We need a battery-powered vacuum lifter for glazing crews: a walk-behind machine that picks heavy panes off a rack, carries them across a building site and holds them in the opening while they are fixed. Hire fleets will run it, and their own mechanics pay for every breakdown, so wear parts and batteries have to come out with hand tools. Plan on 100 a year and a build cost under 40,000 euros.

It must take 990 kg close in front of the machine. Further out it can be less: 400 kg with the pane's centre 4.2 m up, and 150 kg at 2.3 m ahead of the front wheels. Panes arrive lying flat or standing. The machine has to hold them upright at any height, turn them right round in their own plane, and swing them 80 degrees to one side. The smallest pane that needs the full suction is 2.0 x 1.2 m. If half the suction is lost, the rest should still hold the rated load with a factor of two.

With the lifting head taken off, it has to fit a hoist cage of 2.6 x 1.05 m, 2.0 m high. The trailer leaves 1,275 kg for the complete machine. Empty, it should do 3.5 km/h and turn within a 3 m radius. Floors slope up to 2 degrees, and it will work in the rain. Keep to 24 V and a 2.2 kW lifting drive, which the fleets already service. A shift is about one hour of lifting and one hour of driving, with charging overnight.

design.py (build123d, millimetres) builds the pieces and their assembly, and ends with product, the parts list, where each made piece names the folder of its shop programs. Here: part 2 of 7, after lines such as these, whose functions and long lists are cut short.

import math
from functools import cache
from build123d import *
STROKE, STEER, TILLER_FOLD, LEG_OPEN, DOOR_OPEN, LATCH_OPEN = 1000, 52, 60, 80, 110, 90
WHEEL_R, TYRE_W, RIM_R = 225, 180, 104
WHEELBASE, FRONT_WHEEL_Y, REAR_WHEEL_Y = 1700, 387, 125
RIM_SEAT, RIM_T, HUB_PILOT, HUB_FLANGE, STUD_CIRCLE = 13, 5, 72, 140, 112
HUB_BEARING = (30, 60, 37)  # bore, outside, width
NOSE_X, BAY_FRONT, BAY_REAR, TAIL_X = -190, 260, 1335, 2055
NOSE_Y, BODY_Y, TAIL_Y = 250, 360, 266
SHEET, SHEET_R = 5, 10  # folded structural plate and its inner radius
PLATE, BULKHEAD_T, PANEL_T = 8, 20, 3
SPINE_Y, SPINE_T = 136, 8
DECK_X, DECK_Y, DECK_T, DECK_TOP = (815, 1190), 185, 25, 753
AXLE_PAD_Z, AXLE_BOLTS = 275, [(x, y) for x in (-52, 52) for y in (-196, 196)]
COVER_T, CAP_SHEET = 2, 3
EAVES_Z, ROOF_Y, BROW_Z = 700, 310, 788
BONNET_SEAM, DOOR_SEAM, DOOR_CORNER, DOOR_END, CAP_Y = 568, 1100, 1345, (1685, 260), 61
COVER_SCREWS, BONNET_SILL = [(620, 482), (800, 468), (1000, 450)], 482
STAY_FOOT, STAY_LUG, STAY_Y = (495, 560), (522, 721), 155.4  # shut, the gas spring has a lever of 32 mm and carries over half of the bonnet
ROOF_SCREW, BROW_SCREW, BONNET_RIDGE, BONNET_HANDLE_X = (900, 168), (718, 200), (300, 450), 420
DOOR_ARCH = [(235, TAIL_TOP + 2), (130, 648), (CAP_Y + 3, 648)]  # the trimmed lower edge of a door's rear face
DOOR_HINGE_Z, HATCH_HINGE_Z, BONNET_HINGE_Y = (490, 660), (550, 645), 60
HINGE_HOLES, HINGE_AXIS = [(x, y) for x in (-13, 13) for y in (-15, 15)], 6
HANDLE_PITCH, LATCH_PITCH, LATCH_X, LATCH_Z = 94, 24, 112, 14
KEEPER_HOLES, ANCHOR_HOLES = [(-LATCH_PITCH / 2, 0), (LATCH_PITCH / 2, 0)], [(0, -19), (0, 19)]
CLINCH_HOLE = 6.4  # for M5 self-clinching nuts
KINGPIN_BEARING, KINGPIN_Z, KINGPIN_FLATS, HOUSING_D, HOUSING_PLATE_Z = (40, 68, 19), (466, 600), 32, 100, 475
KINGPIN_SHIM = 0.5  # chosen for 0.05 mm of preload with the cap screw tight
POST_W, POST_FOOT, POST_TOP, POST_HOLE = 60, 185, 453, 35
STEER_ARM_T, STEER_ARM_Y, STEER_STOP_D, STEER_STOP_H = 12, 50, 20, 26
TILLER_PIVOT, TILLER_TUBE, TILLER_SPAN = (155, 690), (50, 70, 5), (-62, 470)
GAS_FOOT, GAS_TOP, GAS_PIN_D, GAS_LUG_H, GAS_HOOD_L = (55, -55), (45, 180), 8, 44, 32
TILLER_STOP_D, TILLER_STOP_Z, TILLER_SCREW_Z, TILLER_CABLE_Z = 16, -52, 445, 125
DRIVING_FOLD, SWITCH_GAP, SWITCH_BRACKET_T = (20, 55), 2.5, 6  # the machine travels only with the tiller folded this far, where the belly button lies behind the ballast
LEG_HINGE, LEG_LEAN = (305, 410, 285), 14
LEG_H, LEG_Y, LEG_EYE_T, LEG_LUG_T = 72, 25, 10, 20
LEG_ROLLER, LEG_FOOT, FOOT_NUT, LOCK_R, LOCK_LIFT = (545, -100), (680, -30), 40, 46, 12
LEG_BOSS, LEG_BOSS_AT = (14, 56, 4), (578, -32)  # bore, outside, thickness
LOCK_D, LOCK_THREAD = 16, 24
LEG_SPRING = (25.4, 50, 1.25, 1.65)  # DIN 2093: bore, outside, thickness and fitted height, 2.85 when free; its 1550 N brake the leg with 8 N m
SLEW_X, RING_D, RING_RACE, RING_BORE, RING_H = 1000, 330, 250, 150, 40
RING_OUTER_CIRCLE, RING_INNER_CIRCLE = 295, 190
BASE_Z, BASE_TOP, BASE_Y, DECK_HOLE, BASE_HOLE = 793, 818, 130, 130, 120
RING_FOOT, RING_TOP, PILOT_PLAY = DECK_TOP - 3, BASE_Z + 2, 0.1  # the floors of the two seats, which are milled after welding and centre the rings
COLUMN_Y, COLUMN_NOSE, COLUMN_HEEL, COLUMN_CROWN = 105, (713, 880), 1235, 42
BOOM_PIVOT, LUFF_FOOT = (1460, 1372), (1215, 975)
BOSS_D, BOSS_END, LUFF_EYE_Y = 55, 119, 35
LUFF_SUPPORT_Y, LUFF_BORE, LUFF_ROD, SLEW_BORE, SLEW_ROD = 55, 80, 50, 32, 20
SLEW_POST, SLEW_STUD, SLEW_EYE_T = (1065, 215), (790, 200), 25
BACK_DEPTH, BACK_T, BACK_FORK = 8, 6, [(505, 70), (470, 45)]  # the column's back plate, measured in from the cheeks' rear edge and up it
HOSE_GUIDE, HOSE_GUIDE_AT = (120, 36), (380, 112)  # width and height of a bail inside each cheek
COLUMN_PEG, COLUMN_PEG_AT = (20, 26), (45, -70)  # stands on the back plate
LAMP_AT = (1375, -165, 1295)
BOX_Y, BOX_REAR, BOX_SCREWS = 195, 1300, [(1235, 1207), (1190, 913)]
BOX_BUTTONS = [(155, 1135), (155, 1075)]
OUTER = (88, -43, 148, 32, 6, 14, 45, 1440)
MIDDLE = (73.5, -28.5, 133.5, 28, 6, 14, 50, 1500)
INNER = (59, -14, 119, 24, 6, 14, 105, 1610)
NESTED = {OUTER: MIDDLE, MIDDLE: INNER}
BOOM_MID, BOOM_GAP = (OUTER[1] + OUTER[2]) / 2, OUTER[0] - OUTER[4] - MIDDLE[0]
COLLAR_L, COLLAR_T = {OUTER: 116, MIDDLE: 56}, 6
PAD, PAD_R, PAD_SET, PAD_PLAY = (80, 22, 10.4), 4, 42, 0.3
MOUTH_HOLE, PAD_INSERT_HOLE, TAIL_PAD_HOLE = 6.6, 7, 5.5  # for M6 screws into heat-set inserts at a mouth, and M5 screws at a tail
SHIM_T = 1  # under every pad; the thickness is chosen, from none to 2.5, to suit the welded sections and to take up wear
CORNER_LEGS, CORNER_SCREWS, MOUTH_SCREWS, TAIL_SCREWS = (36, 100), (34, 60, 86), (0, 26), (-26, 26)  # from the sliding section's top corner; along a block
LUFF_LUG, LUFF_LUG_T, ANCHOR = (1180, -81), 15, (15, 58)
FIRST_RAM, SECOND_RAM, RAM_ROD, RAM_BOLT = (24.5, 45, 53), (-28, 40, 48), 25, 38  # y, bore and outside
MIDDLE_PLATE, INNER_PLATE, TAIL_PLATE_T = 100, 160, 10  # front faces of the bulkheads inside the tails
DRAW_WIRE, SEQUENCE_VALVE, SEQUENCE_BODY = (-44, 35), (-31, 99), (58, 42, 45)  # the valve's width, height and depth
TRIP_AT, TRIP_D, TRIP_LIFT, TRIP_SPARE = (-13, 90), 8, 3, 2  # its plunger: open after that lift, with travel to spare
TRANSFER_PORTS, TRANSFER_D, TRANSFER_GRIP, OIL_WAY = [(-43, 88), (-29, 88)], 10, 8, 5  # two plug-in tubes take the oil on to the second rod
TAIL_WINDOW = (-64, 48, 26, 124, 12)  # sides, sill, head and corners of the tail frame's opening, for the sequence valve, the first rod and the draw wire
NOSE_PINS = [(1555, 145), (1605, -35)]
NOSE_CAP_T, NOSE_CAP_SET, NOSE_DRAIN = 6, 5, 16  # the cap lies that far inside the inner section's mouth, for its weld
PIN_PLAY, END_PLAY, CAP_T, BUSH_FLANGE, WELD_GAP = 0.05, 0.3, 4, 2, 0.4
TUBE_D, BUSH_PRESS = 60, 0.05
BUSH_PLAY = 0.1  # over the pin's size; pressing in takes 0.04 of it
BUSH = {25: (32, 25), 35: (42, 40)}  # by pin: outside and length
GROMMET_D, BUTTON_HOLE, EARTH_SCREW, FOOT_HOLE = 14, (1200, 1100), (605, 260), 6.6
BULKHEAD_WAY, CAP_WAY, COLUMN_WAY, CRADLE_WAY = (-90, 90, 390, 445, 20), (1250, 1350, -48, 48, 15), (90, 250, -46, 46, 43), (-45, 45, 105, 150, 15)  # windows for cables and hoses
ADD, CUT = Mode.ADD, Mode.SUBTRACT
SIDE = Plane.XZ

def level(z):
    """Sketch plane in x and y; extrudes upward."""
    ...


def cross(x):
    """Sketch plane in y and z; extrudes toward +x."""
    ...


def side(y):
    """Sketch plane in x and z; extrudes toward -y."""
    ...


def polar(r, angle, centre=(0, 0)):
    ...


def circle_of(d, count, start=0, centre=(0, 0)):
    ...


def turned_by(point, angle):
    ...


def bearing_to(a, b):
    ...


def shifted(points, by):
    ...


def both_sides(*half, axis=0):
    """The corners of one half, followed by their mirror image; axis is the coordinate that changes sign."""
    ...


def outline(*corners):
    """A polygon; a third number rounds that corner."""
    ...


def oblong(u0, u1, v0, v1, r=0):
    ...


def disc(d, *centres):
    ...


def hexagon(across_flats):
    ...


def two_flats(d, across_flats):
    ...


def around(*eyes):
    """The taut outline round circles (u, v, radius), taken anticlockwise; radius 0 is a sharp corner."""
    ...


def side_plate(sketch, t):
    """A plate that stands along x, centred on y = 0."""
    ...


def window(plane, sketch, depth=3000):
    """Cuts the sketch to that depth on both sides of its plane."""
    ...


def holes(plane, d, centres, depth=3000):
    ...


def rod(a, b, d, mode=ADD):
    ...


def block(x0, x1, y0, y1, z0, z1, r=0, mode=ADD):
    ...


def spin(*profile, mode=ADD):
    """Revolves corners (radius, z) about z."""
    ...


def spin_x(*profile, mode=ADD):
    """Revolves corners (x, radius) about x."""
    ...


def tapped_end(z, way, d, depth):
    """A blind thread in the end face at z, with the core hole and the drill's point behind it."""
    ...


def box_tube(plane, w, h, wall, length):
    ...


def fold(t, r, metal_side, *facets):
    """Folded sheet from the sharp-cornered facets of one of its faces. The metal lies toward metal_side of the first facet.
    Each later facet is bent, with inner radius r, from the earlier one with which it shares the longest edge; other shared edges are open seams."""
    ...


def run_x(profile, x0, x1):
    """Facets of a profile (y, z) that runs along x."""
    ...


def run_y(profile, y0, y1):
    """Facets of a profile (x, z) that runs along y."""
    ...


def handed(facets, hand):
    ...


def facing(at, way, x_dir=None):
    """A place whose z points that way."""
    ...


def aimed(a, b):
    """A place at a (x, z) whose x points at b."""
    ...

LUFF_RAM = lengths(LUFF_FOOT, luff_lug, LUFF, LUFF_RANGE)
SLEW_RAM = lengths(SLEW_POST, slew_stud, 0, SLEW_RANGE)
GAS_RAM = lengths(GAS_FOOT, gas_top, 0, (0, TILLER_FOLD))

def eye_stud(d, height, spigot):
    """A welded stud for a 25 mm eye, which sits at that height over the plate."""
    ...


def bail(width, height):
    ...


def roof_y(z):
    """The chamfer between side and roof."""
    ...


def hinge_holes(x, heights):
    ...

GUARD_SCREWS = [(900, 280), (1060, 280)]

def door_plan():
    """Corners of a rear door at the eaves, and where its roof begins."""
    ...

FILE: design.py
def on_chamfer(k, hand):
    """The middle of the outer face of a door's k-th chamfer."""
    eaves, roof = door_plan()
    a, b, c, d = (Vector(x, hand * y, z) for (x, y), z in ((eaves[k], EAVES_Z), (eaves[k + 1], EAVES_Z), (roof[k + 1], DECK_TOP), (roof[k], DECK_TOP)))
    out = (b - a).cross(d - a).normalized() * -hand
    return Plane((a + b + c + d) / 4 + out * COVER_T, x_dir=b - a, z_dir=out)


def door(hand):
    eaves, roof = door_plan()
    low = DOOR_ARCH[0][1]
    top = [(*c, DECK_TOP) for c in (*roof, (roof[0][0], roof[3][1]))]
    chamfers = [[(*roof[k], DECK_TOP), (*roof[k + 1], DECK_TOP), (*eaves[k + 1], EAVES_Z), (*eaves[k], EAVES_Z)] for k in range(3)]
    walls = [[(*eaves[k], EAVES_Z), (*eaves[k + 1], EAVES_Z), (*eaves[k + 1], z), (*eaves[k], z)] for k, z in ((0, 435), (1, low))]
    rear = [(DOOR_END[0], y, z) for y, z in ((DOOR_END[1], EAVES_Z), (DOOR_END[1], low), *DOOR_ARCH, (eaves[3][1], EAVES_Z))]
    with BuildPart() as p:  # the corners are close butt seams
        fold(COVER_T, COVER_T, (0, 0, 1), *handed([top, *chamfers, *walls, rear], hand))
        holes(Plane.XY, RING_D + 8, [(SLEW_X, 0)])
        holes(SIDE, CLINCH_HOLE, hinge_holes(DOOR_SEAM, DOOR_HINGE_Z))
        holes(on_chamfer(1, hand), 5.5, both_sides((HANDLE_PITCH / 2, 0)), 5)
        holes(on_chamfer(2, hand), 5.5, KEEPER_HOLES, 5)
    return p.part


def make_left_door():
    return door(-1)


def make_right_door():
    return door(1)


def make_brow():
    x0, x1, y, foot = BONNET_SEAM + 1.5, 700, roof_y(BROW_Z), DECK_TOP + COVER_T
    wing = [(x, roof_y(z), z) for x, z in ((x0, BROW_Z), (x1, BROW_Z), (830, foot + 5), (830, foot + 0.2), (x0, foot + 0.2))]
    with BuildPart() as p:
        fold(COVER_T, COVER_T, (0, 0, 1), *run_y([(x0, BROW_Z), (x1, BROW_Z), (x1, foot), (730, foot)], -y, y), wing, *handed([wing], -1))
        holes(Plane.XY, 5.5, both_sides(BROW_SCREW, axis=1))
        holes(Plane.XY, CLINCH_HOLE, hinge_holes(BONNET_SEAM, (-BONNET_HINGE_Y, BONNET_HINGE_Y)))
    return p.part


BONNET_SLOPE = aimed((BONNET_RIDGE[0], DECK_TOP), (BONNET_RIDGE[1], BROW_Z))
BONNET_HANDLE = BONNET_SLOPE * Pos(BONNET_HANDLE_X - BONNET_RIDGE[0], 0, COVER_T) * Rot(0, 0, 90)  # the same handle as on the doors, on the upper slope


def make_bonnet():
    rear, sill = BONNET_SEAM - 1.5, BONNET_SILL
    ridge = [(rear, roof_y(BROW_Z), BROW_Z), (BONNET_RIDGE[1], roof_y(BROW_Z), BROW_Z), (BONNET_RIDGE[0], ROOF_Y, DECK_TOP), (100, 250, 575), (100, 250, 520)]
    cheek, eaves, chin = (205, BODY_Y, 578), (rear, BODY_Y, EAVES_Z), (205, BODY_Y, sill)
    slant = (Vector(ridge[3]) - Vector(ridge[2])).cross(Vector(cheek) - Vector(ridge[2]))
    temple = (ridge[2][0] - (slant.Y * (BODY_Y - ROOF_Y) + slant.Z * (EAVES_Z - DECK_TOP)) / slant.X, BODY_Y, EAVES_Z)
    flank = [[*ridge[:3], temple, eaves], [eaves, temple, cheek, chin, (rear, BODY_Y, sill)], [ridge[2], ridge[3], cheek, temple], [ridge[3], ridge[4], chin, cheek]]
    with BuildPart() as p:  # the corners are close butt seams
        fold(COVER_T, COVER_T, (0, 0, 1), *[both_sides(a, b, axis=1) for a, b in zip(ridge, ridge[1:])], *flank, *handed(flank, -1))
        holes(Plane.XY, CLINCH_HOLE, hinge_holes(BONNET_SEAM, (-BONNET_HINGE_Y, BONNET_HINGE_Y)))
        holes(Plane(BONNET_HANDLE), 5.5, both_sides((HANDLE_PITCH / 2, 0)), 5)
    return p.part


def make_bonnet_lug():
    with BuildPart() as p:
        side_plate(around((STAY_LUG[0] + 43, BROW_Z, 0), (STAY_LUG[0] - 43, BROW_Z, 0), (*STAY_LUG, 12)), SPINE_T)
        holes(SIDE, GAS_PIN_D, [STAY_LUG])
    return p.part


def make_slew_guard():
    foot = DECK_TOP + COVER_T
    with BuildPart() as p:
        fold(COVER_T, COVER_T, (0, 0, 1), *run_x([(185, 868), (245, 868), (262, 848), (262, foot), (292, foot)], 870, DOOR_SEAM - 4))
        holes(Plane.XY, 5.5, GUARD_SCREWS)
    return p.part


def sector(r, start, end):
    """The key, or the slot, of a stop inside a bought unit."""
    return outline((0, 0), *[polar(r, start + (end - start) * k / 6) for k in range(7)])


def hinge_leaf(way, *knuckles):
    extrude(outline((way * 6, -24), (way * 20, -24, 5), (way * 20, 24, 5), (way * 6, 24)), 4)
    for y0, y1 in knuckles:
        block(*sorted((way * 6, 0)), y0, y1, 1, 4)
        rod((0, y0, HINGE_AXIS), (0, y1, HINGE_AXIS), 11)
    holes(Plane.XY, 5.5, HINGE_HOLES)


def make_hinge():
    with BuildPart() as p:
        hinge_leaf(-1, (-24, -12.1), (12.1, 24))
        rod((0, -13, HINGE_AXIS), (0, 13, HINGE_AXIS), 5)
        side_plate(Pos(0, HINGE_AXIS) * sector(4, -20, 20), 10)
    return p.part


def make_hinge_leaf():
    with BuildPart() as p:
        hinge_leaf(1, (-12, 12))
        holes(SIDE, 5.05, [(0, HINGE_AXIS)])
        window(SIDE, Pos(0, HINGE_AXIS) * sector(4.3, -20 - DOOR_OPEN, 20), 5.2)
    return p.part


def make_door_handle():
    x = HANDLE_PITCH / 2
    with BuildPart() as p:
        side_plate(outline((-x - 9, 0), (9 - x, 0), (9 - x, 26, 6), (x - 9, 26, 6), (x - 9, 0), (x + 9, 0), (x + 9, 36, 12), (-x - 9, 36, 12)), 20)
        holes(Plane.XY, 5, both_sides((x, 0)), 12)
    return p.part


def make_latch_keeper():
    with BuildPart() as p:  # on the door; the arm lies in its fork
        block(-20, 20, -13, 13, 0, LATCH_Z + 7, 3)
        block(-20, 20, -6.7, 6.7, LATCH_Z - 6.5, LATCH_Z + 7, mode=CUT)
        holes(Plane.XY, 5, KEEPER_HOLES)
    return p.part


def make_latch_anchor():
    foot = CAP_SHEET - COVER_T
    with BuildPart() as p:  # on the spine's cap
        block(-18, 18, -26, 26, foot, foot + 3, 5)
        block(-12, 14, -12, 12, foot, LATCH_Z + 12, 3)
        block(-18, 6.5, -6.7, 6.7, LATCH_Z - 7, LATCH_Z + 12, mode=CUT)
        rod((0, -7, LATCH_Z), (0, 7, LATCH_Z), 5)
        holes(Plane.XY, 5.5, ANCHOR_HOLES)
    return p.part


def make_latch_arm():
    """Rubber; origin in its eye."""
    tee = -LATCH_X - 20 - 7.5 + 0.5
    with BuildPart() as p:
        side_plate(around((0, 0, 6.5), (tee, 0, 6.5)), 13)
        rod((tee, -24, 0), (tee, 24, 0), 15)
        holes(SIDE, 5.05, [(0, 0)])
    return p.part


def make_lifting_eye():
    with BuildPart() as p:
        spin((0, -17), (6, -17), (6, 0), (18, 0), (18, 20, 4), (0, 20))
        with Locations((32, 0, 14)):
            Torus(24, 6)
    return p.part


def panel_part(*head):
    """A part for a 22 mm panel hole: its thread, and the profile of what stands outside."""
    with BuildPart() as p:
        spin((0, -30), (9, -30), (9, -12), (11, -12), (11, 0), *head)
    return p.part


def make_key_switch():
    return panel_part((15, 0), (14, 6), (4, 6), (4, 18), (0, 18))


def make_aerial():
    return panel_part((24, 0), (24, 12, 6), (0, 12))


LOCK_CAM_Z = -34


def make_hatch_lock():
    with BuildPart() as p:
        add(panel_part((15, 0), (14, 6), (0, 6)))
        holes(Plane.XY, 10.1, [(0, 0)])
        window(level(-5), sector(8.3, -20, 110), 3)
    return p.part


def make_lock_core():
    with BuildPart() as p:
        rod((0, 0, LOCK_CAM_Z + 3), (0, 0, 6.2), 10)
        block(-4, 4, -12, 12, 6.2, 18, 3)
        block(-3.5, 3.5, -3.5, 3.5, LOCK_CAM_Z + 0.2, LOCK_CAM_Z + 3)
        extrude(level(-5) * sector(8, -20, 20), 2.9, both=True)
        holes(level(LOCK_CAM_Z), 5, [(0, 0)], 12)
    return p.part


def make_lock_cam():
    z, behind = LOCK_CAM_Z, -COVER_T - 0.1
    with BuildPart() as p:
        side_plate(outline((-9, z), (16, z), (33, behind - 3), (52, behind - 3), (52, behind), (31, behind), (14, z + 3), (-9, z + 3)), 16)
        window(Plane.XY, oblong(-3.55, 3.55, -3.55, 3.55))
    return p.part


def make_stop_button():
    return panel_part((15, 0), (15, 8), (9, 8), (9, 16), (20, 16), (20, 27, 7), (0, 29))


def thin_nut(d, across_flats, height):
    with BuildPart() as p:
        extrude(hexagon(across_flats), height)
        holes(Plane.XY, d, [(0, 0)])
    return p.part


def make_panel_nut():
    return thin_nut(22, 27, 5)


def make_switch_nut():
    return thin_nut(18, 24, 4)


# ---------------------------------------------------------------- wheels, axle, steering (z outward along a wheel's axle)
def make_tyre():
    half, r = TYRE_W / 2, WHEEL_R
    grooves = [c for z in (54, 18) for c in ((r, z + 3), (r - 6, z + 3), (r - 6, z - 3), (r, z - 3))]
    with BuildPart() as p:
        spin(*both_sides((RIM_R, 70), (RIM_R + 14, 70), (140, half, 30), (195, half, 50), (r, 72, 10), *grooves, axis=1))
        for z, start in ((50, 0), (-half, 0), (-21, 5)):
            extrude([level(z) * Rot(0, 0, start + 10 * k) * oblong(r - (6 if start else 13), r + 2, -4, 4).face() for k in range(36)], 42 if start else half - 50, mode=CUT)
    return p.part


def make_rim():
    r, face = RIM_R, RIM_SEAT + RIM_T
    with BuildPart() as p:
        spin((r - 4, -74), (r + 14, -74), (r + 14, -70), (r, -70), (r, 70), (r + 14, 70), (r + 14, 74), (r - 4, 74), (r - 4, 46), (88, 36), (80, face),
             (HUB_PILOT / 2 + 0.2, face), (HUB_PILOT / 2 + 0.2, RIM_SEAT), (83, RIM_SEAT), (92, 32), (r - 4, 38))
        holes(Plane.XY, 13, circle_of(STUD_CIRCLE, 5))
    return p.part


def make_transaxle():
    z = WHEEL_R
    with BuildPart() as p:
        rod((0, -370, z), (0, 370, z), 70)
        rod((0, -75, z), (0, 55, z), 150)
        extrude(side(-10) * around((0, z, 80), (160, 330, 66)), 60)
        rod((160, -10, 330), (160, 175, 330), 150)
        rod((160, 175, 330), (160, 225, 330), 110)
        block(135, 185, 10, 70, 390, 420)
        for hand in (-1, 1):
            block(-70, 70, hand * 196 - 26, hand * 196 + 26, AXLE_PAD_Z - 18, AXLE_PAD_Z, 8)
            rod((0, hand * 290, z), (0, hand * 370, z), 40.1, CUT)
            rod((0, hand * 290, z), (0, hand * 305, z), 52, CUT)
        holes(Plane.XY, 13, AXLE_BOLTS)
    return p.part


def make_drive_hub():
    inner = 290.1 - FRONT_WHEEL_Y
    with BuildPart() as p:
        spin((0, inner), (25, inner), (25, inner + 14.8), (20, inner + 14.8), (20, -15), (35, -15), (35, 1), (HUB_FLANGE / 2, 1), (HUB_FLANGE / 2, RIM_SEAT),
             (HUB_PILOT / 2, RIM_SEAT), (HUB_PILOT / 2, 30, 2), (16, 30), (16, 46, 3), (0, 46))
        holes(Plane.XY, 12, circle_of(STUD_CIRCLE, 5))
    return p.part


def make_rear_hub():
    seat, half = (HUB_BEARING[1] - 0.05) / 2, HUB_BEARING[2] / 2  # the turning ring is pressed in
    with BuildPart() as p:
        spin((27, -27), (40, -27), (40, 1), (HUB_FLANGE / 2, 1), (HUB_FLANGE / 2, RIM_SEAT), (HUB_PILOT / 2, RIM_SEAT), (HUB_PILOT / 2, 29), (HUB_PILOT / 2 - 1, 30),
             (seat + 1, 30), (seat, 29), (seat, -half), (27, -half))
        holes(Plane.XY, 12, circle_of(STUD_CIRCLE, 5))
    return p.part


def make_hub_cap():
    r, z = HUB_BEARING[1] / 2 + 0.01, HUB_BEARING[2] / 2
    with BuildPart() as p:  # pressed in against the bearing's outer ring
        spin((26, z), (r - 0.5, z), (r, z + 1), (r, 50), (r - 4, 54), (0, 54), (0, 50), (26, 50))
    return p.part


def make_stub_axle():
    root, half, r = POST_W / 2 - REAR_WHEEL_Y, HUB_BEARING[2] / 2, HUB_BEARING[0] / 2
    with BuildPart() as p:
        spin((0, root - 25), (16.4, root - 25), (17.4, root - 24), (17.4, root), (25, root), (25, -45), (20, -35), (20, -half), (r, -half), (r, half - 1.5), (r - 1, half - 0.5),
             (10, half - 0.5), (10, 46), (8, 48), (0, 48))
    return p.part


def ring(bore, outside, z0, z1):
    with BuildPart() as p:
        spin((bore / 2, z0), (outside / 2, z0), (outside / 2, z1), (bore / 2, z1))
    return p.part


def bearing_ring(seat, race):
    half = HUB_BEARING[2] / 2
    with BuildPart() as p:
        spin(*both_sides((race, 4), (race + 4, 9), (race, 14), (race, half), (seat / 2, half), axis=1))
    return p.part


def make_hub_bearing_inner():
    return bearing_ring(HUB_BEARING[0], 20.95)


def make_hub_bearing_outer():
    return bearing_ring(HUB_BEARING[1], 21)


def make_kingpin_cone():
    bore, _, width = KINGPIN_BEARING
    with BuildPart() as p:
        spin((bore / 2, 0), (27, 0), (30.45, 4.5), (27.95, width), (bore / 2, width))
    return p.part


def make_kingpin_cup():
    _, outside, width = KINGPIN_BEARING
    with BuildPart() as p:
        spin((30.5, 4.5), (outside / 2, 4.5), (outside / 2, width), (28, width))
    return p.part


KINGPIN_SPACER_Z = KINGPIN_Z[0] + KINGPIN_BEARING[2], KINGPIN_Z[1] - KINGPIN_BEARING[2] - KINGPIN_SHIM


def make_kingpin_spacer():
    return ring(KINGPIN_BEARING[0] + 0.2, 50, *KINGPIN_SPACER_Z)  # takes the cap screw's pull past the rollers


def make_kingpin_shim():
    return ring(KINGPIN_BEARING[0] + 0.1, 50, 0, KINGPIN_SHIM)


def make_steering_post():
    with BuildPart() as p:
        block(-POST_W / 2, POST_W / 2, -POST_W / 2, POST_W / 2, POST_FOOT, POST_TOP)
        holes(SIDE, POST_HOLE, [(0, WHEEL_R)])
    return p.part


def make_kingpin():
    (low, high), r = KINGPIN_Z, KINGPIN_BEARING[0] / 2
    top = high + STEER_ARM_T - 1
    with BuildPart() as p:
        spin((0, POST_TOP), (45, POST_TOP), (45, low - 3), (25, low - 3), (25, low), (r, low), (r, top - 1), (r - 1, top), (0, top))
        for hand in (-1, 1):
            block(-r, r, hand * (KINGPIN_FLATS / 2 + 5) - 5, hand * (KINGPIN_FLATS / 2 + 5) + 5, high - 1, top, mode=CUT)
        tapped_end(top, -1, 12, 26)
    return p.part


def make_steering_arm():
    with BuildPart() as p:
        extrude(level(KINGPIN_Z[1]) * outline((-42, -STEER_ARM_Y, 42), (225, -STEER_ARM_Y, 6), (225, STEER_ARM_Y, 6), (-42, STEER_ARM_Y, 42)), STEER_ARM_T)
        window(Plane.XY, two_flats(KINGPIN_BEARING[0] + 0.25, KINGPIN_FLATS + 0.25))
    return p.part


FORK_Y = TILLER_TUBE[1] / 2 + 1
TILLER_STOPS = [turned_by((way * (TILLER_TUBE[0] + TILLER_STOP_D) / 2, TILLER_STOP_Z), -angle) for way, angle in ((1, 0), (-1, TILLER_FOLD))]  # upright and folded


def make_tiller_cheek():
    foot = KINGPIN_Z[1] + STEER_ARM_T - TILLER_PIVOT[1]
    with BuildPart() as p:
        side_plate(outline((-80, foot), (70, foot), (70, -42, 8), (25, 36, 20), (-80, 24, 16)), PLATE)
        holes(SIDE, 20, [(0, 0)])
        holes(SIDE, TILLER_STOP_D + WELD_GAP, TILLER_STOPS)
        holes(SIDE, GAS_PIN_D + 0.4, [GAS_FOOT])
    return p.part


TILLER_SWITCH = polar(TILLER_TUBE[0] / 2 / math.sin(math.radians(DRIVING_FOLD[1] - DRIVING_FOLD[0]) / 2), 90 - sum(DRIVING_FOLD) / 2)  # the tube covers it over the driving range


def make_switch_bracket():
    with BuildPart() as p:  # laps over the right cheek
        side_plate(around((34, -10, 12), (*TILLER_SWITCH, 18)), SWITCH_BRACKET_T)
        holes(SIDE, 18.5, [TILLER_SWITCH])
    return p.part


def make_tiller_stop():
    with BuildPart() as p:
        rod((0, -FORK_Y - PLATE, 0), (0, FORK_Y + PLATE, 0), TILLER_STOP_D)
    return p.part


def make_tiller_tube():
    with BuildPart() as p:
        box_tube(level(TILLER_SPAN[0]), *TILLER_TUBE, TILLER_SPAN[1] - TILLER_SPAN[0])
        holes(SIDE, 28, [(0, 0)])
        holes(SIDE, 5, [(0, TILLER_SCREW_Z)])
        holes(side(TILLER_TUBE[1] / 2), 16, [(0, TILLER_CABLE_Z)], 8)  # for the cable's gland
    return p.part


def make_tiller_sleeve():
    return ring(20.1, 27.8, END_PLAY - FORK_Y, FORK_Y - END_PLAY)


def make_gas_lug():
    with BuildPart() as p:
        side_plate(around((TILLER_TUBE[0] / 2, GAS_TOP[1] + GAS_LUG_H / 2, 0), (TILLER_TUBE[0] / 2, GAS_TOP[1] - GAS_LUG_H / 2, 0), (*GAS_TOP, 12)), SHEET)
        holes(SIDE, GAS_PIN_D + 0.4, [GAS_TOP])
    return p.part


def make_gas_hood():
    """Roofs the gas spring's upper eye."""
    with BuildPart() as p:
        extrude(outline(*both_sides((0, TILLER_TUBE[1] / 2), (GAS_HOOD_L, TILLER_TUBE[1] / 2, 6), axis=1)), SHEET)
    return p.part


def make_gas_spacer():
    return ring(GAS_PIN_D + 0.4, 14, 0, FORK_Y - 6.2)


def make_gas_barrel():
    """Origin in the upper eye; x runs toward the foot."""
    closed, _, opened = GAS_RAM
    with BuildPart() as p:
        rod((0, -6, 0), (0, 6, 0), 16)
        spin_x((0, 0), (0, 5), (22, 5), (22, 11), (135, 11), (135, 4.05), (30 + opened - closed + 10, 4.05), (30 + opened - closed + 10, 8.05), (30, 8.05), (30, 0))
        holes(SIDE, GAS_PIN_D + 0.1, [(0, 0)])
    return p.part


def piston_rod(closed, start, piston_d, piston_l, d, eye_d, eye_w, pin, plane=SIDE):
    """Origin in the rod's eye; closed, the piston lies at start in the barrel."""
    with BuildPart() as p:
        spin_x((start - closed, 0), (start - closed, piston_d / 2), (start - closed + piston_l, piston_d / 2), (start - closed + piston_l, d / 2), (-pin / 2 - 2, d / 2), (-pin / 2 - 2, 0))
        extrude(plane * disc(eye_d), eye_w / 2, both=True)
        holes(plane, pin + PIN_PLAY, [(0, 0)])
    return p.part


def make_gas_rod():
    return piston_rod(GAS_RAM[0], 30, 16, 10, 8, 16, 12, GAS_PIN_D + 0.05)


HEAD_LEAN, GRIP_Z = -22, 632


def make_tiller_head():
    w, h, _ = TILLER_TUBE
    rows = [(415, 0, 62, 84), (500, -4, 76, 90), (600, -18, 96, 84), (660, -32, 84, 78)]  # height, lean, depth, width
    with BuildPart() as p:
        loft([level(z) * oblong(x - depth / 2, x + depth / 2, -width / 2, width / 2, 9).face() for z, x, depth, width in rows])
        extrude(cross(HEAD_LEAN - 16) * outline(*both_sides((40, 450), (125, 470, 30), (150, 520, 6), (112, 556, 6), (62, 572, 25), (40, 600))), 44)
        for hand in (-1, 1):
            with BuildLine(cross(HEAD_LEAN)) as loop:
                FilletPolyline((hand * 36, GRIP_Z), (hand * 200, GRIP_Z - 8), (hand * 182, 520), (hand * 110, 480), radius=45)
            sweep(Plane(loop.line @ 0, z_dir=loop.line % 0) * disc(30), loop.line)
        block(-w / 2 - 0.1, w / 2 + 0.1, -h / 2 - 0.1, h / 2 + 0.1, 400, TILLER_SPAN[1], 5, CUT)
        holes(SIDE, 5.5, [(0, TILLER_SCREW_Z)])
        for hand in (-1, 1):
            holes(side(hand * 71), 13, [(0, TILLER_SCREW_Z)], 30)
            rod((HEAD_LEAN, hand * 41, GRIP_Z), (HEAD_LEAN, hand * 72, GRIP_Z), 60, CUT)
            rod((HEAD_LEAN, hand * 30, GRIP_Z), (HEAD_LEAN, hand * 76, GRIP_Z), 20)
        for x, y, z in ((HEAD_LEAN + 28, 112, 496), (15, 20, 645)):  # the sunk screws of its rear shell
            heads = both_sides((y, z))
            extrude(cross(x - 4) * disc(10, *heads), 12, mode=CUT)
            extrude(cross(x - 4) * disc(8, *heads), 2.5)
        for z, x in ((600, 29), (625, 21)):  # the seams of its switch cover
            block(x, x + 10, -50, 50, z - 0.75, z + 0.75, mode=CUT)
    return p.part


def make_belly_button():
    with BuildPart() as p:
        side_plate(outline((-72, 660), (8, 660), (2, 676, 10), (-40, 686, 40), (-74, 678, 6)), 70)
        holes(SIDE, 3, [(6, 666), (-10, 679)])  # grip grooves
    return p.part


def make_thumb_throttle():
    with BuildPart() as p:
        side_plate(around((-38, 8, 7), (0, -4, 25), (36, 10, 7), (0, 4, 24)), 30)
        holes(SIDE, 20, [(0, 0)])
    return p.part


# ---------------------------------------------------------------- stabilizers (z along the hinge, x along the arm)
def hub_tube(pin, d, room):
    """Takes a flanged bush in each end and fills that room between two lugs; the grease nipple's hole is on +x."""
    half, r = room / 2 - BUSH_FLANGE - END_PLAY, BUSH[pin][0] / 2
    with BuildPart() as p:
        spin(*both_sides((r, half - 0.5), (r + 0.5, half), (d / 2, half), axis=1))
        rod((0, 0, 0), (d, 0, 0), 6, CUT)
    return p.part


def make_grease_nipple():
    with BuildPart() as p:
        spin((0, -5.5), (3, -5.5), (3, 3), (2, 4), (3.25, 6), (2.2, 8.5), (0, 8.5))
        extrude(hexagon(7), 3)
    return p.part


def bush(pin):
    outside, length = BUSH[pin]
    r, bore = (outside + BUSH_PRESS) / 2, (pin + BUSH_PLAY) / 2
    with BuildPart() as p:
        spin((bore, -length), (r - 0.4, -length), (r, 1 - length), (r, 0), (r + 4, 0), (r + 4, BUSH_FLANGE), (bore + 0.5, BUSH_FLANGE), (bore, BUSH_FLANGE - 0.5))
    return p.part


def make_small_bush():
    return bush(25)


def make_large_bush():
    return bush(35)


LEG_ROOM = 2 * (LEG_H + 3)
UPPER_LUG_Z = LEG_ROOM / 2 - END_PLAY  # the disc spring presses the upper bush against this lug
LOWER_LUG_Z = -UPPER_LUG_Z - LEG_SPRING[3] - LEG_LUG_T
LEG_TOP = [(60, LEG_H - LEG_EYE_T), (LEG_FOOT[0] + 15, -2)]


def make_leg_tube():
    return hub_tube(25, 2 * LEG_Y, LEG_ROOM)


def make_leg_spring():
    bore, outside, t, height = LEG_SPRING
    with BuildPart() as p:
        spin((bore / 2, height - t), (outside / 2, 0), (outside / 2, t), (bore / 2, height))
    return p.part


def make_leg_quadrant():
    """Two holes for the lock pin, and two horns that meet the bulkhead: folded and open."""
    back = BAY_FRONT - LEG_HINGE[0]
    open_horn = turned_by((back, -25), LEG_OPEN)
    with BuildPart() as p:
        extrude(level(-LEG_EYE_T / 2) * outline((back, 35), (-36, 0), (-26, -32, 10), open_horn, (66, -32), (66, 32, 15), (24, 61, 15), (-10, 61, 15)), LEG_EYE_T)
        holes(Plane.XY, 2 * LEG_Y + WELD_GAP, [(0, 0)])
        holes(Plane.XY, LOCK_D + 0.6, [polar(LOCK_R, 0), polar(LOCK_R, LEG_OPEN)])
    return p.part


def make_leg_eye():
    with BuildPart() as p:
        extrude(level(-LEG_H) * around((0, 0, 34), (90, -30, 0), (90, 30, 0)), LEG_EYE_T)
        holes(Plane.XY, 2 * LEG_Y + WELD_GAP, [(0, 0)])
    return p.part


def make_leg_side():
    inner, (x, z) = LEG_H - LEG_EYE_T, LEG_ROLLER
    with BuildPart() as p:
        side_plate(outline((-8, -inner), (x - 60, -inner), (x - 28, z - 22, 15), (x + 28, z - 22, 15), (x + 60, -52, 20), (LEG_FOOT[0] + 15, -52), *LEG_TOP[::-1], (-8, inner)), SHEET)
        window(SIDE, outline((110, -30, 10), (330, -30, 3), (110, 28, 10)))
        holes(SIDE, 20, [LEG_ROLLER])
    return p.part


def make_leg_boss():
    return ring(*LEG_BOSS[:2], 0, LEG_BOSS[2])


def make_leg_top():
    with BuildPart() as p:
        block(10, 570, -LEG_Y, LEG_Y, -SHEET - 3, -3)
        for x in (130, 330):
            window(Plane.XY, oblong(x, x + 130, -8, 8, 7))
    return p.part


def make_leg_bottom():
    with BuildPart() as p:
        block(40, 470, -LEG_Y, LEG_Y, LEG_EYE_T - LEG_H, LEG_EYE_T - LEG_H + SHEET)
    return p.part


def make_foot_nut():
    with BuildPart() as p:
        block(-FOOT_NUT / 2, FOOT_NUT / 2, -LEG_Y, LEG_Y, -FOOT_NUT / 2, FOOT_NUT / 2)
        holes(Plane.XY, 20, [(0, 0)])
    return p.part

def make_levelling_foot():
    with BuildPart() as p:
        spin((0, -92), (42, -92), (42, -85), (16, -70), (14, -58), (10, -58), (10, 125), (0, 125))
        extrude(level(125) * hexagon(16), 18)
    return p.part


ROLLER_GROOVE = (64, 4)  # diameter, width


def make_leg_roller():
    half = LEG_Y - END_PLAY
    with BuildPart() as p:
        spin(*both_sides((10.125, half), (37, half), (40, half - 4), (40, ROLLER_GROOVE[1] / 2), (ROLLER_GROOVE[0] / 2, ROLLER_GROOVE[1] / 2), axis=1))
    return p.part


def make_plunger_body():
    with BuildPart() as p:
        extrude(level(-LEG_LUG_T) * disc(LOCK_THREAD), LEG_LUG_T)
        extrude(hexagon(27), 26)
        holes(Plane.XY, LOCK_D + 0.1, [(0, 0)])
        extrude(level(4) * disc(LOCK_D + 4), 4 + LOCK_LIFT, mode=CUT)
    return p.part


def make_plunger_pin():
    tip, r = -LEG_LUG_T - 3 - 8, LOCK_D / 2
    with BuildPart() as p:
        spin((0, tip), (r - 1, tip), (r, tip + 1), (r, 4), (r + 1.9, 4), (r + 1.9, 8), (r, 8), (r, 27), (12, 27), (19, 38), (19, 46, 5), (0, 46))
    return p.part


# ---------------------------------------------------------------- column
RING_OUTER_BOLTS, RING_INNER_BOLTS = circle_of(RING_OUTER_CIRCLE, 12), circle_of(RING_INNER_CIRCLE, 16, 11.25)


def make_slew_outer_ring():
    race, top = RING_RACE / 2 + 0.05, RING_FOOT + RING_H
    with BuildPart() as p:
        spin((race, RING_FOOT), (RING_D / 2 - 1, RING_FOOT), (RING_D / 2, RING_FOOT + 1), (RING_D / 2, top), (race, top), (race, top - 8), (race + 9, top - 17), (race, top - 26))
        holes(Plane.XY, 13.5, RING_OUTER_BOLTS)
        holes(level(top), 20, RING_OUTER_BOLTS, 13)
    return p.part


def make_slew_inner_ring():
    race, top, low = RING_RACE / 2 - 0.05, RING_FOOT + RING_H, RING_TOP - RING_H
    with BuildPart() as p:
        spin((RING_BORE / 2, low), (race, low), (race, top - 26), (race + 9, top - 17), (race, top - 8), (race, RING_TOP - 0.5), (race - 0.5, RING_TOP), (RING_BORE / 2, RING_TOP))
        holes(level(RING_TOP), 12, RING_INNER_BOLTS, 28)
    return p.part


BASE_DRAINS = [(790, 0), (1200, 0)]  # also hold the base for milling
KEY_HOLES = [(SLEW_X + x, y) for x, y in RING_OUTER_BOLTS if abs(y) < COLUMN_Y]  # over the outer ring's bolts that the base covers


def make_column_base(milled=True):
    y, (x, reach) = BASE_Y, SLEW_STUD
    with BuildPart() as p:
        extrude(level(BASE_Z) * outline((COLUMN_NOSE[0], -y, 10), (COLUMN_HEEL, -y, 10), (COLUMN_HEEL, y, 10), (x + 70, y, 20), (x + 25, reach + 30, 24), (x - 28, reach + 30, 24), (COLUMN_NOSE[0], y)), BASE_TOP - BASE_Z)
        holes(Plane.XY, BASE_HOLE, [(SLEW_X, 0)])
        holes(Plane.XY, 13.5, shifted(RING_INNER_BOLTS, (SLEW_X, 0)))
        holes(Plane.XY, 25, [SLEW_STUD])
        holes(Plane.XY, 20, KEY_HOLES)
        holes(Plane.XY, 8.5, BASE_DRAINS)
        if milled:
            holes(level(BASE_Z), RING_RACE, [(SLEW_X, 0)], RING_TOP - BASE_Z)
    return p.part


def make_slew_stud():
    return eye_stud(40, 3, 15)


def column_cheek(hand):
    with BuildPart() as p:
        side_plate(around((COLUMN_NOSE[0], BASE_TOP, 0), (COLUMN_HEEL, BASE_TOP, 0), (*BOOM_PIVOT, COLUMN_CROWN), (*COLUMN_NOSE, 0)), PLATE)
        holes(SIDE, BOSS_D + WELD_GAP, [BOOM_PIVOT, LUFF_FOOT])
        window(SIDE, outline((940, 975, 14), (965, 1005, 14), (1065, 1017, 14), (1092, 978, 14), (1062, 936, 14), (968, 936, 14)))
        if hand < 0:
            window(SIDE, outline((1160, 1075, 10), (1280, 1075, 12), (1320, 1165, 12), (1245, 1160, 20), (1165, 1125, 10)))
        else:
            holes(SIDE, 6, BOX_SCREWS)
            holes(SIDE, GROMMET_D, [BUTTON_HOLE])  # the buttons' cable
    return p.part


def make_left_cheek():
    return column_cheek(-1)


def make_right_cheek():
    return column_cheek(1)


def edge_of_column(corner, turn):
    """A place at that corner of the cheek, with x along its straight edge toward the crown."""
    lean = bearing_to(corner, BOOM_PIVOT) + turn * math.degrees(math.asin(COLUMN_CROWN / math.dist(corner, BOOM_PIVOT)))
    return Pos(corner[0], 0, corner[1]) * Rot(0, -lean, 0)


COLUMN_FRONT, COLUMN_BACK = edge_of_column(COLUMN_NOSE, 1), edge_of_column((COLUMN_HEEL, BASE_TOP), -1)


def back(along, y, depth):
    """A point in the column, measured up its rear edge and in from it."""
    return tuple((COLUMN_BACK * Pos(along, y, depth)).position)


def make_luff_support():
    (x0, _, z0), (x1, _, z1) = (back(along, 0, 14) for along in (0, 200))
    with BuildPart() as p:  # carries the long boss close to the cylinder's eye
        side_plate(around((SLEW_X + 108, BASE_TOP, 0), (x0 - 12, BASE_TOP, 0), (x0, z0, 0), (x1, z1, 0), (*LUFF_FOOT, 45)), 10)
        holes(SIDE, BOSS_D + WELD_GAP, [LUFF_FOOT])
    return p.part


def make_column_flange():
    with BuildPart() as p:
        extrude(level(-3) * outline((0, 0), (750, 0), (700, 45, 20), (10, 45, 10)), 6)
    return p.part


def make_column_back():
    with BuildPart() as p:
        extrude(level(BACK_DEPTH) * outline(*both_sides((0, COLUMN_Y), (BACK_FORK[0][0], COLUMN_Y), *BACK_FORK, axis=1)), BACK_T)
        window(Plane.XY, oblong(*COLUMN_WAY))
    return p.part


def make_column_peg():
    with BuildPart() as p:
        extrude(disc(COLUMN_PEG[0]), COLUMN_PEG[1])
    return p.part


def make_hose_guide():
    return bail(*HOSE_GUIDE)


def make_column_nose():
    with BuildPart() as p:
        extrude(cross(COLUMN_NOSE[0]) * outline(*both_sides((COLUMN_Y, BASE_TOP), (COLUMN_Y, COLUMN_NOSE[1] - 5), (55, COLUMN_NOSE[1] - 5), (15, 845))), PLATE)
    return p.part


def boss(bore, d, length):
    """A welded sleeve; a pin has 0.2 of play in it, as the welding jig holds no more."""
    r = bore / 2 + 0.1
    with BuildPart() as p:
        spin((r, 0), (d / 2, 0), (d / 2, length - 1), (d / 2 - 1, length), (r + 0.5, length), (r, length - 0.5))
    return p.part


def make_pivot_boss():
    return boss(35, BOSS_D, BOSS_END - COLUMN_Y)


LONG_BOSS = BOSS_END - LUFF_EYE_Y - 1


def make_long_boss():
    return boss(35, BOSS_D, LONG_BOSS)


def make_lamp_shelf():
    x, y, z = LAMP_AT
    with BuildPart() as p:
        extrude(level(z - 6) * outline((x - 36, -COLUMN_Y - PLATE), (x - 36, y - 36, 30), (x + 36, y - 36, 30), (x + 36, -COLUMN_Y - PLATE)), 6)
        holes(Plane.XY, 6.6, [(x - 22, y), (x + 22, y)])
        holes(Plane.XY, 12, [(x, y)])
    return p.part


def make_lamp_base():
    with BuildPart() as p:
        spin((0, 0), (32, 0), (32, 45), (36, 50), (36, 70), (8, 70), (8, 118), (36, 118), (36, 140, 5), (0, 140))
        holes(Plane.XY, 6, both_sides((22, 0)), 14)
    return p.part


def make_lamp_lens():
    return ring(60, 70, 70, 118)


def make_button_box():
    face = [(1180, 1190), (BOX_REAR, 1190), (BOX_REAR, 1030), (1245, 930), (1125, 930), (1085, 1010), (1085, 1115)]
    root = COLUMN_Y + PLATE

    def wall(a, b, y=root + 1):
        return [(a[0], BOX_Y, a[1]), (b[0], BOX_Y, b[1]), (b[0], y, b[1]), (a[0], y, a[1])]

    edges = list(zip(face, face[1:] + face[:1]))
    walls = [wall(a, b, root if k in (0, 3) else root + 1) for k, (a, b) in enumerate(edges)]
    relieved = [polar(COVER_T + 0.1, bearing_to(*ends), ends[0]) for a, b in edges for ends in ((a, b), (b, a))]  # open reliefs at the corners
    tabs = [[(x, root, z), (x1, root, z), (x1, root, z1), (x, root, z1)] for x, x1, z, z1 in ((1215, 1275, 1190, 1218), (1160, 1220, 930, 902))]
    with BuildPart() as p:
        fold(COVER_T, COVER_T, (0, 1, 0), [(x, BOX_Y, z) for x, z in relieved], *walls, *tabs)
        holes(side(root), 6.6, BOX_SCREWS, 5)
        holes(cross(BOX_REAR), 22.5, BOX_BUTTONS, 5)
    return p.part


def ram_barrel(ram, start, bore, piston_l, rod_d, d, neck):
    """A cylinder's or actuator's tube along x, which ends that far behind the closed rod's eye."""
    end = start + piston_l + ram[2] - ram[0]
    spin_x((start - 14, 0), (start - 14, d / 2 - 4), (start - 8, d / 2), (ram[0] - neck, d / 2), (ram[0] - neck, 0))
    spin_x((start, 0), (start, bore / 2 + 0.05), (end, bore / 2 + 0.05), (end, rod_d / 2 + 0.05), (ram[0], rod_d / 2 + 0.05), (ram[0], 0), mode=CUT)


def make_luff_barrel():
    neck, gland = 90, 18
    with BuildPart() as p:
        rod((0, -LUFF_EYE_Y, 0), (0, LUFF_EYE_Y, 0), 72)
        block(10, 50, -28, 28, -26, 26)
        ram_barrel(LUFF_RAM, 60, LUFF_BORE, 50, LUFF_ROD, LUFF_BORE + 12, neck)
        spin_x(*[(LUFF_RAM[0] - neck - back, r) for back, r in ((0, LUFF_BORE / 2), (gland, LUFF_BORE / 2), (gland, LUFF_BORE), (0, LUFF_BORE))], mode=CUT)  # the gland stands out of the tube
        block(150, 240, -28, 28, 42, 84, 4)  # counterbalance valve with its two pressure sensors
        for x in (172, 215):
            rod((x, 0, 84), (x, 0, 104), 18)
        rod((240, 0, 55), (LUFF_RAM[0] - 125, 0, 55), 12)
        rod((LUFF_RAM[0] - 125, 0, 42), (LUFF_RAM[0] - 125, 0, 65), 22)
        holes(SIDE, 35 + PIN_PLAY, [(0, 0)])
    return p.part


LUFF_LUG_Y = 30


def make_luff_rod():
    return piston_rod(LUFF_RAM[0], 60, LUFF_BORE, 50, LUFF_ROD, 64, 2 * (LUFF_LUG_Y - END_PLAY), 35)


def make_slew_barrel():
    with BuildPart() as p:
        extrude(disc(48), SLEW_EYE_T / 2, both=True)
        block(10, 40, -14, 14, -SLEW_EYE_T / 2, SLEW_EYE_T / 2)
        ram_barrel(SLEW_RAM, 50, SLEW_BORE, 30, SLEW_ROD, SLEW_BORE + 12, 60)
        for x in (65, 112, 160):  # two ports, and between them the stroke sensor's plug
            rod((x, 18, 0), (x, 42, 0), 18)
        holes(Plane.XY, 25 + PIN_PLAY, [(0, 0)])
    return p.part


def make_slew_rod():
    return piston_rod(SLEW_RAM[0], 50, SLEW_BORE, 30, SLEW_ROD, 46, SLEW_EYE_T, 25, Plane.XY)


# ---------------------------------------------------------------- boom (x forward from the pivot, retracted)
def section_corners(section, half_gap=0):
    y, low, top, chamfer = section[:4]
    return [(half_gap, top), (y, top), (y, low + chamfer), (y - chamfer, low), (half_gap, low)]


def chamfer_seats(section, x):
    """The middles of both chamfers, z outward."""
    y, low, _, chamfer = section[:4]
    return [facing((x, hand * (y - chamfer / 2), low + chamfer / 2), (0, hand, -1), (1, 0, 0)) for hand in (-1, 1)]


def pad_holes(section, slider, x, along, d):
    """Through that section's sides and chamfers, for the pads at x that guide the slider."""
    holes(SIDE, d, [(x, slider[2] - down) for down in CORNER_SCREWS])
    for seat in chamfer_seats(section, x):
        holes(Plane(seat), d, [(u, 0) for u in along], 8)


def mouth_holes(section):
    pad_holes(section, NESTED[section], section[7] - PAD_SET, MOUTH_SCREWS, MOUTH_HOLE)


def boom_shell(section, hand):
    """One half of a section; the halves are seam-welded along top and bottom."""
    wall, radius, tail, mouth = section[4:]
    facets = run_x(section_corners(section), tail, mouth)
    with BuildPart() as p:
        fold(wall, radius, (0, -hand, 0), *handed([facets[1], facets[0], *facets[2:]], hand))
        if section in NESTED:
            mouth_holes(section)
        if section is OUTER:
            holes(SIDE, 30, [INSPECTION_HOLE])
        else:
            pad_holes(section, section, tail + PAD_SET, TAIL_SCREWS, 5)
    return p.part


INSPECTION_HOLE = (97, 48)


def make_outer_left():
    return boom_shell(OUTER, 1)


def make_outer_right():
    return boom_shell(OUTER, -1)


def make_middle_left():
    return boom_shell(MIDDLE, 1)


def make_middle_right():
    return boom_shell(MIDDLE, -1)


def make_inner_left():
    return boom_shell(INNER, 1)


def make_inner_right():
    return boom_shell(INNER, -1)


def make_pivot_lug():
    with BuildPart() as p:
        side_plate(around((0, 0, 44), (150, 18, 14), (150, 108, 14), (55, 110, 14), (ANCHOR[0], ANCHOR[1] + 2, 42)), 10)
        holes(SIDE, TUBE_D + WELD_GAP, [(0, 0)])
        holes(SIDE, 35.25, [ANCHOR])
        holes(SIDE, 30, [INSPECTION_HOLE])
    return p.part


def make_tail_frame():
    y, _, top = OUTER[:3]
    with BuildPart() as p:  # a closed ring round the open tail, between the pivot lugs; it keeps the section square under twist
        extrude(cross(OUTER[6] - TAIL_PLATE_T) * outline(*both_sides((y, top + 10, 16), *section_corners(OUTER)[2:4])), TAIL_PLATE_T)
        window(cross(0), oblong(*TAIL_WINDOW))
    return p.part


def make_pivot_tube():
    return hub_tube(35, TUBE_D, 2 * COLUMN_Y)


def collar(section, hand):
    """One half of the wrap round a mouth, where the pads press; the halves are welded along top and bottom."""
    mouth = section[7]
    facets = run_x(section_corners(section), mouth - COLLAR_L[section], mouth)
    with BuildPart() as p:
        fold(COLLAR_T, section[4] + section[5], (0, hand, 0), *handed([facets[1], facets[0], *facets[2:]], hand))
        mouth_holes(section)
    return p.part


def make_outer_left_collar():
    return collar(OUTER, 1)


def make_outer_right_collar():
    return collar(OUTER, -1)


def make_middle_left_collar():
    return collar(MIDDLE, 1)


def make_middle_right_collar():
    return collar(MIDDLE, -1)


def make_boom_saddle():
    with BuildPart() as p:
        block(1060, OUTER[7] - COLLAR_L[OUTER], -48, 48, OUTER[1] - SHEET, OUTER[1], 6)
    return p.part


def make_luff_lug():
    z = OUTER[1] - SHEET
    with BuildPart() as p:
        side_plate(around((*LUFF_LUG, 38), (LUFF_LUG[0] + 62, z, 0), (LUFF_LUG[0] - 62, z, 0)), LUFF_LUG_T)
        holes(SIDE, 35, [LUFF_LUG])
    return p.part


def make_tie_lug():
    z = OUTER[2]
    with BuildPart() as p:
        side_plate(around((370, z, 0), (470, z, 0), (430, z + 12, 16)), PLATE)
        holes(SIDE, 14, [(430, z + 13)])
    return p.part


def ram_bolts(y):
    return [(y, ANCHOR[1] + v) for v in (-RAM_BOLT, RAM_BOLT)]


def tail_outline(section):
    """Fills the inside of a section."""
    inset = section[4] + WELD_GAP / 2
    inside = (section[0] - inset, section[1] + inset, section[2] - inset, section[3] - inset * (2 - math.sqrt(2)))
    return outline(*both_sides(*[(*corner, section[5]) for corner in section_corners(inside)[1:-1]]))


SEQUENCE_SCREWS, FIRST_PORTS = (shifted(both_sides(at), SEQUENCE_VALVE) for at in ((21, 7), (7, 8)))  # the ports: oil from the rod, and to the first piston


def make_middle_tail():
    with BuildPart() as p:  # takes the first cylinder's barrel and the second one's rod
        extrude(cross(MIDDLE_PLATE - TAIL_PLATE_T) * tail_outline(MIDDLE), TAIL_PLATE_T)
        holes(cross(0), FIRST_RAM[2] + 0.5, [(FIRST_RAM[0], ANCHOR[1])])
        holes(cross(0), 20.5, [(SECOND_RAM[0], ANCHOR[1])])
        holes(cross(0), 10, ram_bolts(FIRST_RAM[0]))
        holes(cross(0), 11, [DRAW_WIRE])
        holes(cross(0), TRIP_D + 1, [TRIP_AT])
        window(cross(0), around(*[(*at, TRANSFER_D / 2 + 1) for at in TRANSFER_PORTS]))
    return p.part


def inner_bulkhead(hand):
    """The half above or below the two barrels; each takes one bolt of the second barrel."""
    with BuildPart() as p:
        extrude(cross(INNER_PLATE - TAIL_PLATE_T) * tail_outline(INNER), TAIL_PLATE_T)
        window(cross(0), oblong(-INNER[0], INNER[0], *sorted((ANCHOR[1] + hand * 16, ANCHOR[1] - hand * 100))))
        window(cross(0), around((SECOND_RAM[0], ANCHOR[1], SECOND_RAM[2] / 2 + 0.3), (FIRST_RAM[0], ANCHOR[1], FIRST_RAM[2] / 2 + 1.5)))
        holes(cross(0), 10, ram_bolts(SECOND_RAM[0]))
    return p.part


def make_inner_tail():
    return inner_bulkhead(1)


def make_inner_sill():
    return inner_bulkhead(-1)


def make_nose_plate():
    with BuildPart() as p:
        side_plate(around((*NOSE_PINS[1], 27), (INNER[7] - 10, 95, 10), (*NOSE_PINS[0], 26), (MIDDLE[7] + 22, 100, 10), (MIDDLE[7] + 22, 25, 10)), 10)
        holes(SIDE, 25, NOSE_PINS)
    return p.part


def make_nose_cap():
    with BuildPart() as p:  # keeps the nose square under twist, and drains through a notch over the seam
        extrude(cross(INNER[7] - NOSE_CAP_SET - NOSE_CAP_T) * tail_outline(INNER), NOSE_CAP_T)
        holes(cross(0), NOSE_DRAIN, [(0, INNER[1] + INNER[4])])
    return p.part


def chamfer_pad(t, d, along):
    block(-PAD[0] / 2, PAD[0] / 2, -PAD[1] / 2, PAD[1] / 2, 0, t, PAD_R)
    holes(Plane.XY, d, [(u, 0) for u in along])


def make_mouth_pad():
    with BuildPart() as p:
        chamfer_pad(PAD[2], PAD_INSERT_HOLE, MOUTH_SCREWS)
    return p.part


PAD_FLOOR, PAD_POCKET, PAD_SINK = 3.4, 11, 2  # under a button head, and round it; over a countersunk head
PAD_SINK_D = 2.24 * 5 + 2 * PAD_SINK  # for ISO 10642 M5


def make_tail_pad():
    with BuildPart() as p:
        chamfer_pad(PAD[2], TAIL_PAD_HOLE, TAIL_SCREWS)
        holes(level(PAD[2]), PAD_POCKET, [(u, 0) for u in TAIL_SCREWS], PAD[2] - PAD_FLOOR)
    return p.part


def make_pad_shim():
    with BuildPart() as p:
        chamfer_pad(SHIM_T, MOUTH_HOLE, {*MOUTH_SCREWS, *TAIL_SCREWS})
    return p.part


MOUTH_LAYERS, TAIL_LAYERS = (PAD_PLAY, BOOM_GAP - SHIM_T, BOOM_GAP), (0, SHIM_T, BOOM_GAP - PAD_PLAY)  # faces of pad and shim, out from the sliding section


def angle_corners(near, far):
    """An angle between two distances from the sliding section's top corner, which is its origin; x is outward and y is up."""
    def radius(out):
        return INNER[4] + INNER[5] + out if out < BOOM_GAP / 2 else MIDDLE[5] + out - BOOM_GAP

    top, down = CORNER_LEGS
    return [(-top, far), (far, far, radius(far)), (far, -down), (near, -down), (near, near, radius(near)), (-top, near)]


def corner_angle(layers, d):
    """Its length lies along z."""
    extrude(outline(*angle_corners(*layers)), PAD[0] / 2, both=True)
    holes(cross(0), d, [(-down, 0) for down in CORNER_SCREWS])


def make_mouth_corner_pad():
    with BuildPart() as p:
        corner_angle(MOUTH_LAYERS[:2], PAD_INSERT_HOLE)
    return p.part


def make_tail_corner_pad():
    face = TAIL_LAYERS[2]
    with BuildPart() as p:
        corner_angle(TAIL_LAYERS[1:], TAIL_PAD_HOLE)
        for down in CORNER_SCREWS:
            revolve(Pos(0, -down) * outline((face - PAD_SINK_D / 2, 0), (face, 0), (face, PAD_SINK_D / 2)), Axis((0, -down, 0), (1, 0, 0)), mode=CUT)
    return p.part


def make_mouth_corner_shim():
    with BuildPart() as p:
        corner_angle(MOUTH_LAYERS[1:], MOUTH_HOLE)
    return p.part


def make_tail_corner_shim():
    with BuildPart() as p:
        corner_angle(TAIL_LAYERS[:2], TAIL_PAD_HOLE)
    return p.part


RAM_FLANGE_T, PORT_BLOCK_T, ROD_LAND = 15, 20, 21


def extension_barrel(bore, d):
    """Its flange bears on a bulkhead at x = 0; the rod leaves backward and carries the oil."""
    extrude(cross(-RAM_FLANGE_T) * oblong(-d / 2, d / 2, -RAM_BOLT - 12, RAM_BOLT + 12, 12), RAM_FLANGE_T)
    rod((0, 0, 0), (STROKE + 85, 0, 0), d)
    rod((30, 0, 0), (STROKE + 70, 0, 0), bore + 0.1, CUT)
    rod((-RAM_FLANGE_T, 0, 0), (30, 0, 0), RAM_ROD + 0.1, CUT)
    holes(cross(0), 11, both_sides((0, RAM_BOLT), axis=1))


def valve_outline(reach=0):
    """Of the sequence valve, or of a pad for it that reaches on toward the first barrel."""
    w, h, _ = SEQUENCE_BODY
    return Pos(*SEQUENCE_VALVE) * oblong(-w / 2, w / 2 + reach, -h / 2, h / 2, 8)


def make_extension_barrel():
    """A feed tube brings the rod's oil to the valve pad on its flange; only the sequence valve joins it to the piston's side."""
    front, rear = (cross(x).shift_origin((x, -FIRST_RAM[0], -ANCHOR[1])) for x in (0, -RAM_FLANGE_T))
    with BuildPart() as p:
        extrude(rear * valve_outline(16), RAM_FLANGE_T)
        extension_barrel(*FIRST_RAM[1:])
        holes(front, TRANSFER_D, TRANSFER_PORTS, TRANSFER_GRIP)
        holes(front, OIL_WAY, TRANSFER_PORTS, RAM_FLANGE_T)
        holes(rear, OIL_WAY, FIRST_PORTS, RAM_FLANGE_T / 2)
        holes(front, 6, SEQUENCE_SCREWS, RAM_FLANGE_T)
        holes(front, TRIP_D + 1, [TRIP_AT], RAM_FLANGE_T)
    return p.part
